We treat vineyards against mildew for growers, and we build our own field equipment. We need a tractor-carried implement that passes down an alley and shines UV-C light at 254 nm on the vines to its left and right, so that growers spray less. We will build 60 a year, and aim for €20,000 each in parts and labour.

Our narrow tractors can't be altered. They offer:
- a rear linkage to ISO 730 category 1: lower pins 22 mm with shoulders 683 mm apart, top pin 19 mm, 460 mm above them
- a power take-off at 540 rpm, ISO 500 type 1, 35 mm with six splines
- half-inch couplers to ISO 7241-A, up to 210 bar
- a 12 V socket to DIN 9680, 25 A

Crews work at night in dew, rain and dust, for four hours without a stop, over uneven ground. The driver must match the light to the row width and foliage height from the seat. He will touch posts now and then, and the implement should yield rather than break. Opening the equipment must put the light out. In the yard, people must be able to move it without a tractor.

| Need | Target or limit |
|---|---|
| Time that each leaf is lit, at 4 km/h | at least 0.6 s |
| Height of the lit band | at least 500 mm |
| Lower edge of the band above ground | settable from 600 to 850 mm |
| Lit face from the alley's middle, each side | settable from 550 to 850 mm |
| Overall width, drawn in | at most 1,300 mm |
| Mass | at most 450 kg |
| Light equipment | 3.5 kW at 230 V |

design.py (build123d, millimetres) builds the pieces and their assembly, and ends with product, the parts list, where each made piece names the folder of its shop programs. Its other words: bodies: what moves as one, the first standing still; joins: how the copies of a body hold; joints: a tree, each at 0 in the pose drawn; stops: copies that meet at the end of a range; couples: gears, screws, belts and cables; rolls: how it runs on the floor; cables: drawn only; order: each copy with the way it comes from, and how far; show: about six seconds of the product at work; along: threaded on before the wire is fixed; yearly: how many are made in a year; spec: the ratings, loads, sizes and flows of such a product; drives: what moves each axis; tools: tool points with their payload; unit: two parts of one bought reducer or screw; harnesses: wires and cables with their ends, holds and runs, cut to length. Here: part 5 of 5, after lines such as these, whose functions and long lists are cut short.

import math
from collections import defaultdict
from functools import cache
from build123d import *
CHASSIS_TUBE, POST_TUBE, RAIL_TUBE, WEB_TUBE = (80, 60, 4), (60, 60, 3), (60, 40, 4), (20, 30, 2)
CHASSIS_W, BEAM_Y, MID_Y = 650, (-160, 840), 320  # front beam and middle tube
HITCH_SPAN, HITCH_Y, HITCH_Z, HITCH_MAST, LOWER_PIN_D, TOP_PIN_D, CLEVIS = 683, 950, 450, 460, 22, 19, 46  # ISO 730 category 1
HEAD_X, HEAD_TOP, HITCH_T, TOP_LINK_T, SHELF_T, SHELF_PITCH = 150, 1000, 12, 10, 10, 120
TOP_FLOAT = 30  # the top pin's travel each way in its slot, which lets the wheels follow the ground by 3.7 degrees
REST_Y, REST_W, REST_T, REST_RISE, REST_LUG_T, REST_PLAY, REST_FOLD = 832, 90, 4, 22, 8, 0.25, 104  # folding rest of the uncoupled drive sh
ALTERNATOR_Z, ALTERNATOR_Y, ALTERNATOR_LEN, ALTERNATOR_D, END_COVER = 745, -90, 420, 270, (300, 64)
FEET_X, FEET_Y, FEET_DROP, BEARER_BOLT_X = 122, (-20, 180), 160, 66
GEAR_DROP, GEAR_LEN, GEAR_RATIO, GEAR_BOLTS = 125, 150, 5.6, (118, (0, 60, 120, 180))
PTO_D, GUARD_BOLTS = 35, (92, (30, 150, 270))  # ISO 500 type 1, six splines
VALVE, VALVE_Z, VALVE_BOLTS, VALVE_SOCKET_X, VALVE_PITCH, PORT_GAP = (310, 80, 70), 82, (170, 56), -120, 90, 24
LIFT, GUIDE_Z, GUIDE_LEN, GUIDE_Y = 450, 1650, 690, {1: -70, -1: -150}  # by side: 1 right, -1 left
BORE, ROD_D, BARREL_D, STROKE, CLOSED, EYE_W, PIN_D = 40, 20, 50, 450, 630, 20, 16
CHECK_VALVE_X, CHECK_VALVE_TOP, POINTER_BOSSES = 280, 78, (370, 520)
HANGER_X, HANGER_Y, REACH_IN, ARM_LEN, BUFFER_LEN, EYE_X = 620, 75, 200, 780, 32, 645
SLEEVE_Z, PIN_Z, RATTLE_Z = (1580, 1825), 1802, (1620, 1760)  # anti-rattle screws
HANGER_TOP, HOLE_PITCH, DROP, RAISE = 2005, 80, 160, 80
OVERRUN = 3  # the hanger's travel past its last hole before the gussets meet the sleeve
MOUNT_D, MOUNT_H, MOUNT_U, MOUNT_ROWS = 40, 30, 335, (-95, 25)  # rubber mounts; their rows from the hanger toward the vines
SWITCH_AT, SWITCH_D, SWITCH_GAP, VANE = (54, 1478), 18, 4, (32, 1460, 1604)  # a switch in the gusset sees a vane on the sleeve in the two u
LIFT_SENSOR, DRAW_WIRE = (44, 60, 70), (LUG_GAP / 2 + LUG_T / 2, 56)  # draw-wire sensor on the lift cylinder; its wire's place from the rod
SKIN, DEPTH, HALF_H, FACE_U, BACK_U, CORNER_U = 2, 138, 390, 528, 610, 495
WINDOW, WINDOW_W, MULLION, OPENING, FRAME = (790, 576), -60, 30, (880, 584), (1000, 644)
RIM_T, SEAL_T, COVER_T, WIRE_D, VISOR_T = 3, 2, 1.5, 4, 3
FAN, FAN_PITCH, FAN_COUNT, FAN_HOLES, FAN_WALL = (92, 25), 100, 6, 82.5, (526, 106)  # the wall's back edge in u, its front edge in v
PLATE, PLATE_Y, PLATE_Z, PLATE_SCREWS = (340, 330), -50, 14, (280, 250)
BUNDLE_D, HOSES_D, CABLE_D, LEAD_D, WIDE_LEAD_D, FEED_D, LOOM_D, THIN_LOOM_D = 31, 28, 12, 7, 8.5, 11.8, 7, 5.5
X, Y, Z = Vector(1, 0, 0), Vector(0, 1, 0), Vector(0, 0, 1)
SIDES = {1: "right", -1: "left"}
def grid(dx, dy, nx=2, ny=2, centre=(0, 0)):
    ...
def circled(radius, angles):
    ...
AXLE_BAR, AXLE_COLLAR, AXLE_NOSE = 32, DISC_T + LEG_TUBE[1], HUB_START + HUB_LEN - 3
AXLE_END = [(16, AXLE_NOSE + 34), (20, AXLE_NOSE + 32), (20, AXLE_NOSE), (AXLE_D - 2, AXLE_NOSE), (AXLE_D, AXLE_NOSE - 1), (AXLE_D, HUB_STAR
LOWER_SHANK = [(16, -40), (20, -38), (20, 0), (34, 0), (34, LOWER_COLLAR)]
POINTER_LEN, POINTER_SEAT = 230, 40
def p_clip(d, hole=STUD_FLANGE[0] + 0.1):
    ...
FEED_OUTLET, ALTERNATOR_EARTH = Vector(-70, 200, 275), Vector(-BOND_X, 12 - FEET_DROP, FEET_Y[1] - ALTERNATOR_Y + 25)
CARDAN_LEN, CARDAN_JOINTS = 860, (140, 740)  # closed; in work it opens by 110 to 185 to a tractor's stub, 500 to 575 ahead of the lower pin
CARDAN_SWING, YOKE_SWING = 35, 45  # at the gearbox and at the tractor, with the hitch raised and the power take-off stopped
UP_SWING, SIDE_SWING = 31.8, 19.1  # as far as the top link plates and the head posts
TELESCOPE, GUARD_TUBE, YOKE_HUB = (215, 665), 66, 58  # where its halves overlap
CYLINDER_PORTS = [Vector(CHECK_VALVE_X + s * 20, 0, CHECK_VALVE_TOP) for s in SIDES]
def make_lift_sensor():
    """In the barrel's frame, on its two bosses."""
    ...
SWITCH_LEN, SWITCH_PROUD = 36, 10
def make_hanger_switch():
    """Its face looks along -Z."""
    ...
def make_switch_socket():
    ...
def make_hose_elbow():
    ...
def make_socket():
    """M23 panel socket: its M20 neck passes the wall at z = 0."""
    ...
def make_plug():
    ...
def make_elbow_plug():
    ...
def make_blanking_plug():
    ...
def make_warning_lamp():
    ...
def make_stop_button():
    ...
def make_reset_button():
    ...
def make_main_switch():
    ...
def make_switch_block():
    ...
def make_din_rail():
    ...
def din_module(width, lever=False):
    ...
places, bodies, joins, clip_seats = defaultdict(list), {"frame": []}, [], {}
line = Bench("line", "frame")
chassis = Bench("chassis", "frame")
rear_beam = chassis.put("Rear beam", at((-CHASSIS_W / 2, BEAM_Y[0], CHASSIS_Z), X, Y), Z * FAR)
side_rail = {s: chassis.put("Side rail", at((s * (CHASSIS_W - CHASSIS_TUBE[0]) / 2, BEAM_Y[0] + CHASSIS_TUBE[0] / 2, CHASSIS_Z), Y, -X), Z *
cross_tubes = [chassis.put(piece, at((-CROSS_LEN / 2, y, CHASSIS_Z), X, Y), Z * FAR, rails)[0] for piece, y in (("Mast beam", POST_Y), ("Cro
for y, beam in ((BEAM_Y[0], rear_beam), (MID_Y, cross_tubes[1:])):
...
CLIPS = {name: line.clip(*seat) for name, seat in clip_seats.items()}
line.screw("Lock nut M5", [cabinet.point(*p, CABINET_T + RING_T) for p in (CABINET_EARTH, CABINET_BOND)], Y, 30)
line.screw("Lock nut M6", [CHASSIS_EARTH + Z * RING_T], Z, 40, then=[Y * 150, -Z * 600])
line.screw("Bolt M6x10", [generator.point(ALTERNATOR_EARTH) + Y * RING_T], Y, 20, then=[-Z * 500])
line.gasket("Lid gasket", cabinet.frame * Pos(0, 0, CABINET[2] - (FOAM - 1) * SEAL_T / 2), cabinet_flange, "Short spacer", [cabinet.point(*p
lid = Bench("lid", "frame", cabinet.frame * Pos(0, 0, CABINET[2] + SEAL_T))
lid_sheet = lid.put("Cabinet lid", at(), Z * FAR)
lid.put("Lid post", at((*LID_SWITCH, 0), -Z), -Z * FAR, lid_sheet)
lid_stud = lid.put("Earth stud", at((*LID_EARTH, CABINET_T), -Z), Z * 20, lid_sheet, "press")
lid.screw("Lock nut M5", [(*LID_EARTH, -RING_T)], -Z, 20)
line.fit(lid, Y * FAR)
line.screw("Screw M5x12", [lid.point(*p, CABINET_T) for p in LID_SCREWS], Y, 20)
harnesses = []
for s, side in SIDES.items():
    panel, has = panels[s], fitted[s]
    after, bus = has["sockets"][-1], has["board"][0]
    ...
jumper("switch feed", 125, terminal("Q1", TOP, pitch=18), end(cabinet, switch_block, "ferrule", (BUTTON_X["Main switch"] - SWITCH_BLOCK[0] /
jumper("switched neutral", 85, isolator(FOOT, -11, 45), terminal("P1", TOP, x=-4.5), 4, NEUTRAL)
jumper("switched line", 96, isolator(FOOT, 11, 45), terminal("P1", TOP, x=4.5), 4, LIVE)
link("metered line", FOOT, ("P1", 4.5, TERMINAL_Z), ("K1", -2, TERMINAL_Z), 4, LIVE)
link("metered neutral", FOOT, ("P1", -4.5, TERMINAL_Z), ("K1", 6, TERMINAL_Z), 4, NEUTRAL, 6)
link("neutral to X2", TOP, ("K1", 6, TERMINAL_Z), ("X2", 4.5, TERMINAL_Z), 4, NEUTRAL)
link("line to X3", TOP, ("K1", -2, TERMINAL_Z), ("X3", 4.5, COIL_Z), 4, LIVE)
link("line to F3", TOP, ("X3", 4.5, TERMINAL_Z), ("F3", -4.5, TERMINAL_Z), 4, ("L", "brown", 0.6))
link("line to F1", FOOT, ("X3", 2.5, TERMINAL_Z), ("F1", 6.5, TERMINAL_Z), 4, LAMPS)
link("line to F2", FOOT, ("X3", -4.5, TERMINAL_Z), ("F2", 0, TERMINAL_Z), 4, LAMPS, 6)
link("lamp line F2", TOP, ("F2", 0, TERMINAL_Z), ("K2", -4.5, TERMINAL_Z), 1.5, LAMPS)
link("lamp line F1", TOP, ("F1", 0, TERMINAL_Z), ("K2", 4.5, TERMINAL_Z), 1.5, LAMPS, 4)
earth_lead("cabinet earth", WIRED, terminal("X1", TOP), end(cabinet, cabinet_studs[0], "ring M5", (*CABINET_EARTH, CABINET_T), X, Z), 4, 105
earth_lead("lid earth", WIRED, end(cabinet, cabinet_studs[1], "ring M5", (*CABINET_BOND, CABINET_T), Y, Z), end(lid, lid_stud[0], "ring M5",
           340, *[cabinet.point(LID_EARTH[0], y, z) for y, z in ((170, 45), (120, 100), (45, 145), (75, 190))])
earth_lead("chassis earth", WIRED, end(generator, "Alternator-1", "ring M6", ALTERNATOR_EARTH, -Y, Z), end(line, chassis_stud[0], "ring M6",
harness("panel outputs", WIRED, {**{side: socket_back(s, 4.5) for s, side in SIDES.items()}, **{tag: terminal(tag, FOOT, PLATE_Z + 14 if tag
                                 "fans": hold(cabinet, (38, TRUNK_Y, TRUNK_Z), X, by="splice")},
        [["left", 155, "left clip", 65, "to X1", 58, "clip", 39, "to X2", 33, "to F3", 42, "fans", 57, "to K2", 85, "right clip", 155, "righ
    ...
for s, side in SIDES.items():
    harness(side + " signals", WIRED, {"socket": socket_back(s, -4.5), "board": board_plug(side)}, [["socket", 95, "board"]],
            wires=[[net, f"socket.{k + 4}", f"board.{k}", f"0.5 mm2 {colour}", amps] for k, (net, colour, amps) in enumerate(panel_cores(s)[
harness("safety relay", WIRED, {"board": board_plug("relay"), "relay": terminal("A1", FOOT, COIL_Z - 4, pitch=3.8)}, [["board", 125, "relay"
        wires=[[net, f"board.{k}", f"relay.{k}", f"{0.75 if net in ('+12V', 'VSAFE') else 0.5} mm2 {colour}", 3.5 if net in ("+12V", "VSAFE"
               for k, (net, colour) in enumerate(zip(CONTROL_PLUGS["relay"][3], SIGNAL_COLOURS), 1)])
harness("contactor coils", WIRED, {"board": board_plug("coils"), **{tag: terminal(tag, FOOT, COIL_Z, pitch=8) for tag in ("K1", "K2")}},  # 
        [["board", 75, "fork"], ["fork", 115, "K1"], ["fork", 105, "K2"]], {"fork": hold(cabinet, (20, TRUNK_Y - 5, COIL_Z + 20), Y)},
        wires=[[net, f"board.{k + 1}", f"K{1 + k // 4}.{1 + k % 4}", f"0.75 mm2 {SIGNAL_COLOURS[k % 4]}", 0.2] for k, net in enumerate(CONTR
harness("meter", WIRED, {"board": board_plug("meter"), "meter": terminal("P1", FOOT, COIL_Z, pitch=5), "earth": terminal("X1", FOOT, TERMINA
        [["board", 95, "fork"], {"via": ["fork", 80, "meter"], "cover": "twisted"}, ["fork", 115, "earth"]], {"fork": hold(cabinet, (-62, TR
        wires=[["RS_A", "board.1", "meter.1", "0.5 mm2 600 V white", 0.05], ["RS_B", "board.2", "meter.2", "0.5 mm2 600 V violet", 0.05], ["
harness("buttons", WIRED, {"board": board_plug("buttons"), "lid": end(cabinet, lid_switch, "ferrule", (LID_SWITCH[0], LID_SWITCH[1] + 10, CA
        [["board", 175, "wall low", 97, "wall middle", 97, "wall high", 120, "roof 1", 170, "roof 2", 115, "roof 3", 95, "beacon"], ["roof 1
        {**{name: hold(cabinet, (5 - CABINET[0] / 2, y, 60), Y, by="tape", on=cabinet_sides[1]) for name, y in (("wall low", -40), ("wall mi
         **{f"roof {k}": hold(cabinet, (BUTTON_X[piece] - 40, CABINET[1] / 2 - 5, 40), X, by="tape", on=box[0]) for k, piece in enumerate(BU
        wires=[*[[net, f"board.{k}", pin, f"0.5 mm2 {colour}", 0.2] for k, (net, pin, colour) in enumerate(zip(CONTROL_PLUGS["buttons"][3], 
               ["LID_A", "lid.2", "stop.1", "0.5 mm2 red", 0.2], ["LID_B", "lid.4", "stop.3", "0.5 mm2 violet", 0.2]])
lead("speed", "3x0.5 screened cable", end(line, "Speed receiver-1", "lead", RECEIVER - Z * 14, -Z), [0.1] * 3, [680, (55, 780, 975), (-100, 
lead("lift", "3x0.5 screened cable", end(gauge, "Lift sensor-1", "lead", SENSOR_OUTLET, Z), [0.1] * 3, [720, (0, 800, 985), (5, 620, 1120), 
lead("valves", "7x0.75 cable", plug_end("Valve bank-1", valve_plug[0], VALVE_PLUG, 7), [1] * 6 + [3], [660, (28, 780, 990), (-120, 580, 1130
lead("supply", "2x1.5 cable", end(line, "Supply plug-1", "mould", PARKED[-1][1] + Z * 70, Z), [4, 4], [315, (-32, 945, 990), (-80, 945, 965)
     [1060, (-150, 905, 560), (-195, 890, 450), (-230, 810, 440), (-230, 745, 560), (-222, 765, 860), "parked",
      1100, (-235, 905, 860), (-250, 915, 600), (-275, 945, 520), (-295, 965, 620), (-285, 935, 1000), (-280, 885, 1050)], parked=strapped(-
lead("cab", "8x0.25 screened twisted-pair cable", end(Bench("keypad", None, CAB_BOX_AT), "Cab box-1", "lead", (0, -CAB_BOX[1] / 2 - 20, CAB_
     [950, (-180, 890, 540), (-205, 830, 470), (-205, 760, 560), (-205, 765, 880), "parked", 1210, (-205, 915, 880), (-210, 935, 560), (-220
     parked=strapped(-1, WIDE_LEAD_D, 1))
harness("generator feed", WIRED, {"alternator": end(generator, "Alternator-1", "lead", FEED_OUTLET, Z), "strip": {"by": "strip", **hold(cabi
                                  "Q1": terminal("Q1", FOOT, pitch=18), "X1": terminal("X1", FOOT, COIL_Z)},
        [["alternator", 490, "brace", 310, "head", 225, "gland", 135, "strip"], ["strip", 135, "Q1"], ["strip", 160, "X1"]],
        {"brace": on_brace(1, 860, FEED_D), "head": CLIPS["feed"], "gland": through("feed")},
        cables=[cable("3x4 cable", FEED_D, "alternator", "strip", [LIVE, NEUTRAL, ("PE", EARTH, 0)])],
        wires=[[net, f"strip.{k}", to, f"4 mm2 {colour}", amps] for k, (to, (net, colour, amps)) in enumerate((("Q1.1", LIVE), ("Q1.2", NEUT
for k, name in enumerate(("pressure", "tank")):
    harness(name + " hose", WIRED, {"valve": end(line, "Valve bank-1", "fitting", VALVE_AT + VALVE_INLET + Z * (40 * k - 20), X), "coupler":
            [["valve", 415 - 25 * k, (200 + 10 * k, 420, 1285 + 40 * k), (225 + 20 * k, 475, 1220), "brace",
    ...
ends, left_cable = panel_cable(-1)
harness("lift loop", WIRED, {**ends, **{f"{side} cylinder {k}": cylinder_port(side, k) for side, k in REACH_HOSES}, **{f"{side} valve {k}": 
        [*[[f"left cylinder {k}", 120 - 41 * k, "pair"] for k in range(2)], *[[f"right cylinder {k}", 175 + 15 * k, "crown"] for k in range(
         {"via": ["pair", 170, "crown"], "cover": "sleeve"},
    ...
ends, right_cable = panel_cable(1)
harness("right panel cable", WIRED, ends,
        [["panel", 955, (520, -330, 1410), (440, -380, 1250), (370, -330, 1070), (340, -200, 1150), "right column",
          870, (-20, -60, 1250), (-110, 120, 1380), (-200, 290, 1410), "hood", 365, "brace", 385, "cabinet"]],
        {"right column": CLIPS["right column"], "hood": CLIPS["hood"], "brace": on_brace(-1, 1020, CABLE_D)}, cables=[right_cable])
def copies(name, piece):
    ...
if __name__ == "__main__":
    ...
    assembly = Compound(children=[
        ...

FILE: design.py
        *copies("Hanger switch", make_hanger_switch()),  # Hanger switch
        *copies("Switch socket", make_switch_socket()),  # Switch socket
        *copies("Lift sensor", make_lift_sensor()),  # Lift sensor
        *copies("Socket", make_socket()),  # Socket
        *copies("Plug", make_plug()),  # Plug
        *copies("Elbow plug", make_elbow_plug()),  # Elbow plug
        *copies("Cabinet socket", make_socket()),  # Cabinet socket
        *copies("Cabinet plug", make_elbow_plug()),  # Cabinet plug
        *copies("Valve plug", make_elbow_plug()),  # Valve plug
        *copies("Blanking plug", make_blanking_plug()),  # Blanking plug
        *copies("Warning lamp", make_warning_lamp()),  # Warning lamp
        *copies("Stop button", make_stop_button()),  # Stop button
        *copies("Main switch", make_main_switch()),  # Main switch
        *copies("Reset button", make_reset_button()),  # Reset button
        *copies("DIN rail", make_din_rail()),  # DIN rail
        *copies("Earth block", din_module(18)),  # Earth block
        *copies("Neutral block", din_module(18)),  # Neutral block
        *copies("Line block", din_module(18)),  # Line block
        *copies("Switch block", make_switch_block()),  # Switch block
        *copies("Hose elbow", make_hose_elbow()),  # Hose elbow
        *copies("Hose clip", p_clip(HOSES_D)),  # Hose clip
        *copies("Bundle clip", p_clip(BUNDLE_D)),  # Bundle clip
        *copies("Cable clip", p_clip(CABLE_D)),  # Cable clip
        *copies("Lead clip", p_clip(LEAD_D)),  # Lead clip
        *copies("Wide clip", p_clip(WIDE_LEAD_D)),  # Wide clip
        *copies("Residual-current breaker", din_module(36, lever=True)),  # Residual-current breaker
        *copies("Contactor", din_module(36)),  # Contactor
        *copies("Lamp breaker", din_module(18, lever=True)),  # Lamp breaker
        *copies("Fan breaker", din_module(18, lever=True)),  # Fan breaker
        *copies("Safety relay", din_module(45)),  # Safety relay
        *copies("Power meter", din_module(18)),  # Power meter
    ])

S355, S235, ALLOY, WHITE = "structural steel S355", "mild steel S235", "aluminium 5052-H32", "#e9ebe6 paint"
MADE = [
    (S355, WHITE, ["Rear beam", "Front beam", "Side rail", "Cross tube", "Mast beam", "Tapped pad", "Flange", "Leg", "Axle disc", "Stub axle", "Head post", "Head tie", "Head stay", "Shelf",
        "Hitch plate", "Top link plate", "Mast post", "Mast gusset", "Mast bridge", "Brace block", "Brace lug", "Guide tube", "Lift horn", "Cylinder lug", "Arm", "Right link", "Left link",
        "Sleeve", "Hanger", "Stop bush", "Paddle"]),
    (S235, WHITE, ["Fork pocket", "Beam sleeve", "Post sleeve", "Brace sleeve", "Parking plate", "Mast web", "Mast cap", "Cap roof", "Brace", "Brace tie", "Valve hood", "Hose arm",
        "Column cheek", "Column back", "Right cheek", "Left cheek", "Link cap", "Hanger cap", "Pointer", "Hanger foot", "Hanger gusset", "Panel bracket", "Mirrored bracket",
        "Rest lug", "Shaft rest", "Keeper lug", "Block cover", "Vane"]),
    (S235, "black paint", ["Bearer"]),
    (S355, "#b9a565 zinc steel", ["Mast rail", "Rail bush"]),
    (S235, "zinc steel", ["Hub spacer", "Roller sleeve", "Thrust disc"]),
    (S355, "zinc steel", ["Pad keeper"]),
    ("alloy steel 42CrMo4", "zinc steel", ["Lower pin", "Top pin", "Cylinder pin"]),
    ("HDPE", "black plastic", ["Slide block", "Wear pad"]),
    ("acetal (POM)", "black plastic", ["Roller"]),
    ("rubber EPDM", "black rubber", ["Buffer"]),
    ("foam", "light grey rubber", ["Cover gasket", "Window gasket", "Lid gasket"]),
    ("stainless steel 304", "stainless steel", ["Right scale", "Left scale", "Guard upright", "Guard wire"]),
    (ALLOY, WHITE, ["Shell", "End cap", "Fan cap", "Fan wall", "Tray", "Nut plate", "Cover post", "Rim", "Back cover", "Window frame", "Visor", "Skirt", "Fender"]),
    (ALLOY, "aluminium", ["Lamp rail", "Lamp keeper", "Guard rib"]),
    ("aluminium 1050-H14", "polished aluminium", ["Reflector"]),
    ("steel DC01", "light grey paint", ["Cabinet", "Cabinet side", "Cabinet flange", "Cabinet lid"]),
    (S235, "light grey paint", ["Lid post"]),
    ("galvanised steel DX51D", "zinc steel", ["Mounting plate"]),
    ("FR4", "green plastic", ["Distribution board", "Control board"]),
]
STANDARD = {"Bolt M12x20": "ISO4017 M12x20 8.8 with locking patch", "Bolt M12x25": "ISO4017 M12x25 8.8 with locking patch", "Bolt M12x35": "ISO4017 M12x35 8.8",
            "Bolt M12x45": "ISO4017 M12x45 8.8 with locking patch", "Bolt M12x80": "ISO4017 M12x80 8.8", "Bolt M12x90": "ISO4017 M12x90 8.8",
            "Bolt M10x12": "ISO4017 M10x12 8.8 with locking patch", "Bolt M10x16": "ISO4017 M10x16 8.8 with locking patch", "Bolt M10x30": "ISO4017 M10x30 8.8 with locking patch",
            "Bolt M10x100": "ISO4017 M10x100 8.8 with locking patch", "Bolt M8x16": "ISO4017 M8x16 8.8 with locking patch", "Bolt M8x20": "ISO4017 M8x20 8.8 with locking patch",
            "Bolt M6x10": "ISO4017 M6x10 8.8 with locking patch", "Screw M3x6": "ISO7380 M3x6 A2 with locking patch", "Screw M4x6": "ISO7380 M4x6 A2 with locking patch",
            "Screw M4x8": "ISO7380 M4x8 A2 with locking patch", "Screw M4x10": "ISO7380 M4x10 A2 with locking patch", "Screw M5x8": "ISO7380 M5x8 A2 with locking patch",
            "Screw M5x12": "ISO7380 M5x12 A2 with locking patch", "Stop screw": "ISO4762 M10x12 8.8 with locking patch", "Tapping screw": "TAPPING 4.2x9.5", "Lock nut M4": "ISO10511 M4",
            "Lock nut M5": "ISO7040 M5", "Lock nut M6": "ISO7040 M6", "Lock nut M12": "ISO7040 M12", "Lock nut M20": "ISO7040 M20", "Earth stud": "STUD M5x12", "Stud M4": "STUD M4x10",
            "Thin nut M12": "ISO4035 M12", "Washer M16": "ISO7089 M16", "Washer M20": "ISO7089 M20", "Pin clip": "DIN6799 12", "Clinch nut M4": "CLINCH M4", "Clinch nut M5": "CLINCH M5",
            "Bolt M10x25": "ISO4017 M10x25 8.8", "Bolt M6x16": "ISO4017 M6x16 8.8 with locking patch", "Lock nut M8": "ISO7040 M8", "Lock nut M10": "ISO7040 M10",
            "Standoff M3": "STANDOFF M3x10"}
BEARING = "ball bearing 6205-2RS, 25 x 52 x 15, sealed on both sides"
WHEEL = "pneumatic wheel 13x5.00-6 with hub for 6205 bearings, 200 kg"
ALTERNATOR = "two-pole alternator 6 kVA 230 V 50 Hz at 3000 rpm, IP44, with voltage regulator and 25 A breaker"
GEARBOX = "PTO step-up gearbox 1:5.6, helical gears in oil, 10 kW"
CARDAN = "guarded PTO shaft, series 1, 860 closed, with slip clutch and clamp yokes"
CYLINDER = "hydraulic cylinder 40/20 x 450, double-acting, with twin adjustable over-centre valves"
HYBRID = "M23 hybrid connector 13-pole, four power contacts 630 V 20 A apart from nine signal contacts"


def thread(is_male, d, pitch, start, run):
    return {"male": is_male, "d": d, "pitch": pitch, "from": Vector(start), "to": Vector(start) + run}


def male(d, pitch, z0, z1):
    return thread(True, d, pitch, Z * z0, Z * (z1 - z0))


def female(d, pitch, z0, z1):
    return thread(False, d, pitch, Z * z0, Z * (z1 - z0))


def unit(name, material, finish, grams, *threads):
    return {"bought": name, "material": material, "finish": finish, "grams": grams, "threads": list(threads)}


def joint(name, kind, on, moves, where, axis, **more):
    return {"name": name, "type": kind, "on": on, "moves": moves, "at": where, "axis": axis, **more}


CUT_THREADS = {"Stub axle": {"threads": [male(20, 2.5, AXLE_END[0][1], AXLE_NOSE + 4)]}, "Lower pin": {"threads": [male(20, 2.5, LOWER_SHANK[0][1], -5)]}}
SWING = [-YOKE_SWING, YOKE_SWING]
GUARD_EYE = PTO_AT + Vector(GUARD_TUBE / 2, CARDAN_JOINTS[0] + 130, 0)
CHAIN_HOOK = Vector(HEAD_X - POST_TUBE[0] / 2, BEAM_Y[1], GUARD_EYE.Z + 120)
CHAIN_BIGHT, CHAIN_RISE = GUARD_EYE + Vector(50, 15, -75), CHAIN_HOOK + Vector(-10, -55, -100)  # the guard's chain hangs slack for the shaft's whole swing, clear of the folding rest

product = {
    "name": "Tractor-carried vineyard UV-C implement",
    "yearly": 60,
    "pieces": {
        **{name: {"folder": name.lower().replace(" ", "_"), "material": material, "finish": finish, **CUT_THREADS.get(name, {})} for material, finish, names in MADE for name in names},
        **{name: {"bought": size} for name, size in STANDARD.items()},
        "Weld nut M12": unit("weld nut DIN 929 M12", S235, WHITE, 14, female(12, 1.75, 0, WELD_NUT_H)),
        "Weld stud": unit("weld stud ISO 13918, M6 thread, 10 long", S235, "steel", 2, male(6, 1, 1.5, 10)),
        "Cover stud": unit("weld stud ISO 13918, M8 thread, 20 long", S235, "steel", 7, male(8, 1.25, 1.5, 20)),
        "Blind nut": unit("self-clinching blind nut M5, closed end", "steel", "zinc steel", 3, female(5, 0.8, -0.9, 9)),
        "Blind standoff": unit("self-clinching blind pillar M5, 12 long", "steel", "zinc steel", 3, female(5, 0.8, PLATE_Z - 2, 4)),
        "Short spacer": unit("spacer sleeve 8 x 5.3 x 2", "stainless steel", "stainless steel", 0.5),
        "Long spacer": unit("spacer sleeve 8 x 5.3 x 4", "stainless steel", "stainless steel", 1),
        "Shim ring": unit("shim ring DIN 988 16 x 22 x 1", "steel", "steel", 1.4),
        "Linch pin": unit("linch pin 10 mm with ring clip", "steel", "zinc steel", 40),
        "Hanger pin": unit("ball detent pin 16 x 80 with ring", "steel", "zinc steel", 180),
        "Lifting eye": unit("lifting eye DIN 580 M10", "steel", "zinc steel", 110, male(10, 1.5, 0, -17)),
        "Leg plug": unit("ribbed tube insert 50 x 50", "LDPE", "white plastic", 14),
        "Rail plug": unit("ribbed tube insert 60 x 40", "LDPE", "white plastic", 14),
        "Arm nose": unit("ribbed tube insert 60 x 60 with bevelled head", "LDPE", "black plastic", 25),
        "Fender plug": unit("ribbed tube insert 20 round", "TPE", "white plastic", 3),
        "Rubber mount": unit("anti-vibration mount 40 x 30 M10, 70 Shore, tapped end, stud cut to 10", "rubber EPDM", "black rubber", 85, male(10, 1.5, 0, -10), female(10, 1.5, MOUNT_H, MOUNT_H - 12)),
        "Loom clip": unit("cushioned P-clip 7 mm", "steel", "black rubber", 5),
        "Thin clip": unit("cushioned P-clip 5.5 mm", "steel", "black rubber", 4),
        "Gland M12": unit("cable gland M12 IP68", "PA6", "grey plastic", 5, male(12, 1.5, 0, -8)),
        "Gland M16": unit("cable gland M16 IP68", "PA6", "grey plastic", 8, male(16, 1.5, 0, -8)),
        "Gland M20": unit("cable gland M20 IP68", "PA6", "grey plastic", 12, male(20, 1.5, 0, -8)),
        "Gland nut M12": unit("gland lock nut M12x1.5", "brass", "nickel", 4, female(12, 1.5, 0, 4)),
        "Gland nut M16": unit("gland lock nut M16x1.5", "brass", "nickel", 5, female(16, 1.5, 0, 4)),
        "Switch nut": unit("lock nut M18x1 of a sensor", "brass", "nickel", 6, female(SWITCH_D, 1, 0, 4)),
        "Gland nut M20": unit("gland lock nut M20x1.5", "brass", "nickel", 7, female(20, 1.5, 0, 4)),
        "Ring nut M22": unit("knurled ring M22x1 of a panel device", "PA6", "black plastic", 3, female(22, 1, 0, 6)),
        "Bearing inner ring": unit(BEARING, "steel", "steel", 41),
        "Bearing outer ring": unit(BEARING, "steel", "steel", 87),
        "Tyre": unit(WHEEL, "rubber NR", "black rubber", 1900),
        "Wheel rim": unit(WHEEL, "steel", "#9aa3ab paint", 1500),
        "Alternator": unit(ALTERNATOR, "steel", "#14142a paint", 27000, *[thread(False, 12, 1.75, (s * FEET_X, -FEET_DROP, y - ALTERNATOR_Y), Y * 24) for s in SIDES for y in FEET_Y],
                           *[thread(False, 10, 1.5, (*p, ALTERNATOR_LEN), -Z * 22) for p in circled(*GEAR_BOLTS)], thread(False, 6, 1, ALTERNATOR_EARTH, -Z * 12)),
        "Alternator cover": unit(ALTERNATOR, "aluminium", "#98a2b0 paint", 1200),
        "Alternator rotor": unit(ALTERNATOR, "steel", "steel", 12000),
        "Gearbox": unit(GEARBOX, "aluminium", "dark grey paint", 6500, *[thread(False, 8, 1.25, (x, y - GEAR_DROP, GEAR_LEN), -Z * 18) for x, y in circled(*GUARD_BOLTS)]),
        "Gearbox pinion": unit(GEARBOX, "steel", "steel", 1200),
        "Gearbox input": unit(GEARBOX, "steel", "steel", 5500),
        **{name: unit(CARDAN, "steel", "black paint", grams) for name, grams in (("Cardan shaft", 3300), ("Cardan cross", 170), ("Cardan tube", 1600), ("Cardan slider", 1400), ("Tractor yoke", 900))},
        **{name: unit(CARDAN, "HDPE", "yellow plastic", grams) for name, grams in (("Cardan guard", 330), ("Inner guard", 360), ("Input cone", 360))},
        "Cylinder barrel": unit(CYLINDER, "steel", WHITE, 4100, *[thread(False, 6, 1, (x, 0, POINTER_SEAT), -Z * 12) for x in POINTER_BOSSES], *[thread(False, 14, 1.5, p, -Z * 14) for p in CYLINDER_PORTS]),
        "Cylinder rod": unit(CYLINDER, "steel", "chrome", 1800),
        "Valve bank": unit("open-centre hydraulic valve bank, three 4/3 sections with 12 V 12 W coils, main relief, port reliefs on two sections, flow controls, check valve in the tank port", "aluminium", "#5a6a80 paint", 6500, thread(True, 23, 1, (VALVE_SOCKET_X, -4, 0), -Y * 10),
                           *[thread(False, 8, 1.25, (x, 0, z), Y * 16) for x, z in grid(*VALVE_BOLTS)]),
        "Coupler": unit("hydraulic coupler ISO 7241-A 1/2 in, male", "steel", "zinc steel", 120),
        "Supply plug": unit("implement plug DIN 9680, 3-pole 12 V, with 7.5 A fuse", "PA6", "black plastic", 60),
        "Cab box": unit("cab keypad 12 V with display, CAN, two-channel stop button and 180 N magnet foot", "ASA", "dark grey plastic", 420),
        "Speed receiver": unit("satellite speed sensor 12 V, pulse output", "ASA", "white plastic", 90, male(12, 1.5, 0, -14)),
        "Lamp": unit("UV-C amalgam lamp 127 W 254 nm, 843 x 19, G10q, in FEP shatter sleeve", "glass", "#e6fffa plastic", 110),
        "Lamp socket": unit("snap-in lamp holder G10q 600 V 3 A, sealed, with PTFE lead", "PPS-GF40", "white plastic", 18),
        "Grommet": unit("silicone grommet 19 x 25 x 2", "silicone", "grey rubber", 4),
        "Ballast": unit("electronic preheat ballast 230 V for one 127 W 1.8 A amalgam lamp, potted", "aluminium", "aluminium", 380),
        "Fan": unit("fan 92 x 25, 230 V 10 W, IP55", "aluminium", "#6f8585 paint", 260, *[thread(False, 4, 0.7, p, -Z * 12) for p in grid(FAN_HOLES, FAN_HOLES)]),
        "UV probe": unit("UV-C sensor M12, 12 V, 0 to 5 V output", "stainless steel", "stainless steel", 35, male(12, 1.5, 0, -22)),
        "Heat probe": unit("thermistor NTC 10k in ring lug", "brass", "nickel", 4),
        "Cover switch": unit("plunger interlock switch 30 V 1 A with two contacts and 4 mm overtravel, closed by the cover", "PA6", "black plastic", 40),
        "Hanger switch": unit("inductive switch M18 12 V, range 8 mm, on when it sees steel, with lead and M12 plug", "brass", "nickel", 50, male(SWITCH_D, 1, -SWITCH_PROUD, 20)),
        "Switch socket": unit("M12 panel socket 3-pole with leads", "brass", "nickel", 15, male(12, 1.5, 0, -10)),
        "Lift sensor": unit("draw-wire sensor 750 mm, 12 V, 0.5 to 4.5 V output, IP67", "PA6", "black plastic", 250),
        "Socket": unit(f"{HYBRID}, panel inlet with pins", "brass", "nickel", 45, male(20, 1.5, 0, -14), male(23, 1, 4, 16)),
        "Plug": unit(f"{HYBRID}, straight plug with shrouded female contacts", "brass", "nickel", 90, female(23, 1, 0, 10)),
        "Elbow plug": unit(f"{HYBRID}, angled plug with shrouded female contacts", "brass", "nickel", 120, female(23, 1, 0, 10)),
        "Cabinet socket": unit(f"{HYBRID}, panel socket with shrouded female contacts", "brass", "nickel", 45, male(20, 1.5, 0, -14), male(23, 1, 4, 16)),
        "Cabinet plug": unit(f"{HYBRID}, angled plug with pins", "brass", "nickel", 120, female(23, 1, 0, 10)),
        "Valve plug": unit("M23 signal plug 7-pole 10 A, angled", "brass", "nickel", 120, female(23, 1, 0, 10)),
        "Blanking plug": unit("blanking plug M20x1.5", "PA6", "light grey plastic", 5, male(20, 1.5, 0, -10)),
        "Warning lamp": unit("LED beacon 12 V 2 W, 22 mm mount", "PC", "#c8203c plastic", 90, male(22, 1, 0, -14)),
        "Stop button": unit("emergency stop button 22 mm, two break contacts", "PA6", "#c8203c plastic", 70, male(22, 1, 0, -14)),
        "Main switch": unit("rotary isolator handle, lockable, 22 mm mount", "PA6", "#c8203c plastic", 50, male(22, 1, 0, -14)),
        "Reset button": unit("push button 22 mm, one make contact", "PA6", "#c8203c plastic", 40, male(22, 1, 0, -14)),
        "DIN rail": unit("mounting rail TH35 x 7.5, 330 long", "steel", "zinc steel", 105),
        "Earth block": unit("earth terminal block, 6 x 4 mm2, 32 A, for TH35", "PA6", "green plastic", 45),
        "Neutral block": unit("neutral terminal block, 4 x 4 mm2, 32 A, for TH35", "PA6", "blue plastic", 45),
        "Line block": unit("line terminal block, 4 x 4 mm2, 32 A, for TH35", "PA6", "grey plastic", 45),
        "Switch block": unit("isolator contact block 2-pole 230 V 32 A, pushes on to its operator", "PA6", "grey plastic", 95),
        "Hose elbow": unit("swivel hose elbow M14x1.5, DN5, 250 bar", "steel", "zinc steel", 60, male(14, 1.5, 0, -10)),
        "Hose clip": unit("cushioned P-clip 28 mm", "steel", "black rubber", 16),
        "Bundle clip": unit("cushioned P-clip 31 mm", "steel", "zinc steel", 18),
        "Cable clip": unit("cushioned P-clip 12 mm", "steel", "zinc steel", 8),
        "Lead clip": unit("cushioned P-clip 7 mm for M6", "steel", "zinc steel", 6),
        "Wide clip": unit("cushioned P-clip 8.5 mm for M6", "steel", "zinc steel", 7),
        "Residual-current breaker": unit("RCBO 2-pole 230 V C20 30 mA", "PA6", "light grey plastic", 200),
        "Contactor": unit("modular contactor 2-pole 230 V 40 A with mirror contact, coil 12 V", "PA6", "light grey plastic", 240),
        "Lamp breaker": unit("circuit breaker 1-pole 230 V C10", "PA6", "light grey plastic", 110),
        "Fan breaker": unit("circuit breaker 1-pole 230 V C2", "PA6", "light grey plastic", 110),
        "Safety relay": unit("two-channel safety relay 12 V with monitored reset and three doubled 6 A contacts", "PA6", "yellow plastic", 240),
        "Power meter": unit("single-phase meter 230 V 45 A for volts, hertz and watts, class 1, isolated RS-485", "PA6", "light grey plastic", 85),
    },

    "bodies": bodies,
    "joins": joins,
    "joints": [
        joint("lift", "slide", "frame", "carriage", LIFT_PIN + Z * CLOSED, Z, range=[0, LIFT]),
        *[joint(f"{side} reach", "slide", "carriage", f"{side} arm", (s * GUIDE_LEN / 2, GUIDE_Y[s], GUIDE_Z), X * s, range=[-REACH_IN, STROKE - REACH_IN]) for s, side in SIDES.items()],
        *[joint(f"{side} pin", "slide", f"{side} arm", f"{side} pin", (s * HANGER_X, HANGER_Y, PIN_Z), X * -s, range=[0, 100], comes_out=True) for s, side in SIDES.items()],
        # To re-pin a hanger, the lift sets its panel down on a trestle until the pin is free, and then moves the sleeve to the next hole: nobody holds the panel.
        # In the two lowest holes the hanger switches keep the lift above DROP, clear of legs and tyres.
        *[joint(f"{side} height", "slide", f"{side} arm", f"{side} panel", (s * HANGER_X, HANGER_Y, PIN_Z), Z, range=[-DROP, RAISE + OVERRUN], after={"lift": DROP, f"{side} pin": 100},
                holds_by=hanger_pin[s] + hanger_post[s]) for s, side in SIDES.items()],
        *[joint(name, "hinge", "carriage", name, centre, X) for name, (_, centre) in ROLLERS.items()],
        joint("top pin", "turn-slide", "frame", "top pin", (0, HITCH_Y, HITCH_Z + HITCH_MAST), Y, about=X, range={"slide": [-TOP_FLOAT, TOP_FLOAT]}, holds_by="load"),
        joint("power take-off", "hinge", "frame", "input shaft", PTO_AT, Y),
        joint("shaft rest", "hinge", "frame", "shaft rest", REST_PIVOT, X, range=[0, REST_FOLD], after={"shaft pitch": 3}, holds_by="hand"),
        joint("shaft pitch", "hinge", "input shaft", "inner cross", CROSSES[0], X, range=[-CARDAN_SWING, UP_SWING], after={"shaft rest": REST_FOLD}, holds_by=["Cardan guard-1", "Shaft rest-1"]),  # uncoupled, it lies in the rest
        joint("shaft yaw", "hinge", "inner cross", "cardan tube", CROSSES[0], Z, range=[-SIDE_SWING, SIDE_SWING], after={"shaft rest": REST_FOLD}, holds_by="hand"),
        joint("shaft length", "slide", "cardan tube", "cardan slider", CROSSES[1], Y, range=[0, TELESCOPE[1] - TELESCOPE[0] + 10], comes_out=True),
        joint("yoke yaw", "hinge", "cardan slider", "outer cross", CROSSES[1], Z, range=SWING, holds_by="hand"),
        joint("yoke pitch", "hinge", "outer cross", "tractor yoke", CROSSES[1], X, range=SWING, slack=True),
        *[joint(name, "hinge", on, name, PTO_AT, Y) for name, on in (("cardan guard", "cardan tube"), ("inner guard", "cardan slider"))],
        joint("alternator", "hinge", "frame", "rotor", (0, ALTERNATOR_Y, ALTERNATOR_Z), Y),
        *[joint(name, "hinge", "frame", name, hub, X) for name, (hub, _) in WHEELS.items()],
    ],
    "stops": [
        *[{"joint": "lift", "at": end, "between": cylinder["lift"]} for end in (0, LIFT)],
        *[{"joint": f"{side} reach", "at": end, "between": cylinder[side]} for side in SIDES.values() for end in (-REACH_IN, STROKE - REACH_IN)],
        *[{"joint": f"{side} height", "at": end, "between": stop[s] + sleeve[s]} for s, side in SIDES.items() for end, stop in ((-DROP, stop_screw), (RAISE + OVERRUN, gussets))],
        *[{"joint": "top pin.slide", "at": end, "between": ["Top pin-1", "Top link plate-1"]} for end in (-TOP_FLOAT, TOP_FLOAT)],
        *[{"joint": "shaft rest", "at": end, "between": ["Shaft rest-1", "Front beam-1"]} for end in (0, REST_FOLD)],
        *[{"joint": "shaft pitch", "at": end, "between": ["Cardan guard-1", stop]} for end, stop in ((-CARDAN_SWING, "Input cone-1"), (UP_SWING, "Top link plate-1"))],
        *[{"joint": "shaft yaw", "at": -s * SIDE_SWING, "between": ["Cardan guard-1", *head_post[s]]} for s in SIDES],
        *[{"joint": name, "at": end, "between": ["Tractor yoke-1", "Inner guard-1"]} for name in ("yoke pitch", "yoke yaw") for end in SWING],
        {"joint": "shaft length", "at": 0, "between": ["Cardan slider-1", "Cardan tube-1"]},
    ],
    "couples": [{"follows": "alternator", "drive": "power take-off", "ratio": -GEAR_RATIO, "between": ["Gearbox pinion-1", "Gearbox input-1"], "unit": True}],
    "rolls": {"along": [0, 1, 0], "wheels": [[name, tyre] for name, (_, tyre) in WHEELS.items()]},  # unbraked: parked on a slope, it is chocked
    # The lift pushes 5 kN at 40 bar, with the relief at 50. The panel's twist drags an arm with up to 1.9 kN on dusty pads; it is pulled in with 2.4 kN at 26 bar.
    # The over-centre valves are the brakes. Those of the arms open at 32 bar on the rod side and 24 on the bore side, so an arm gives way at 3 kN either way, also at rest.
    # The port reliefs of the two reach sections are set alike, so it pushes and pulls with no more than that. 3 l/min make 40 mm/s.
    "drives": [{"joint": "lift", "by": cylinder["lift"], "rated": 5000, "peak": 6280, "speed": 40, "brake": True},
               *[{"joint": f"{side} reach", "by": cylinder[side], "rated": 2400, "peak": 3000, "speed": 40, "brake": True} for side in SIDES.values()]],
    "tools": [{"on": f"Window frame-{k}", "at": panels[s].point(0, WINDOW_W, DEPTH + WIRE_D + SKIN), "payload_kg": 0} for k, s in enumerate(SIDES, 1)],
    "harnesses": harnesses,
    "cables": [{"d": 1, "finish": "stainless steel", "through": [[body, gauge.point(x, *DRAW_WIRE), Z] for body, x in (("frame", POINTER_BOSSES[0] + LIFT_SENSOR[2] + 54), ("carriage", CLOSED - 12))]},
               {"d": 5, "finish": "zinc steel", "through": [["cardan guard", GUARD_EYE, X], ["frame", CHAIN_BIGHT, X], ["frame", CHAIN_RISE, Z], ["frame", CHAIN_HOOK, X]]}],  # draw wire; the guard's chain
    "order": line.steps,
    "show": [{"move": {"right reach": 250, "left reach": 250}, "seconds": 1.2},
             {"move": {"lift": 400}, "seconds": 1.2},
             {"move": {"power take-off": 720, "cardan guard": -720, "inner guard": -720}, "light": True, "seconds": 0.8},
             {"move": {"roll": 1100, "power take-off": 2880, "cardan guard": -2880, "inner guard": -2880}, "seconds": 1.6, "steady": True},
             {"move": {"lift": 0, "right reach": -200, "left reach": -200}, "seconds": 1.4}],
    "spec": {"grams": 437000, "volts": 230, "watts": 3500},
}
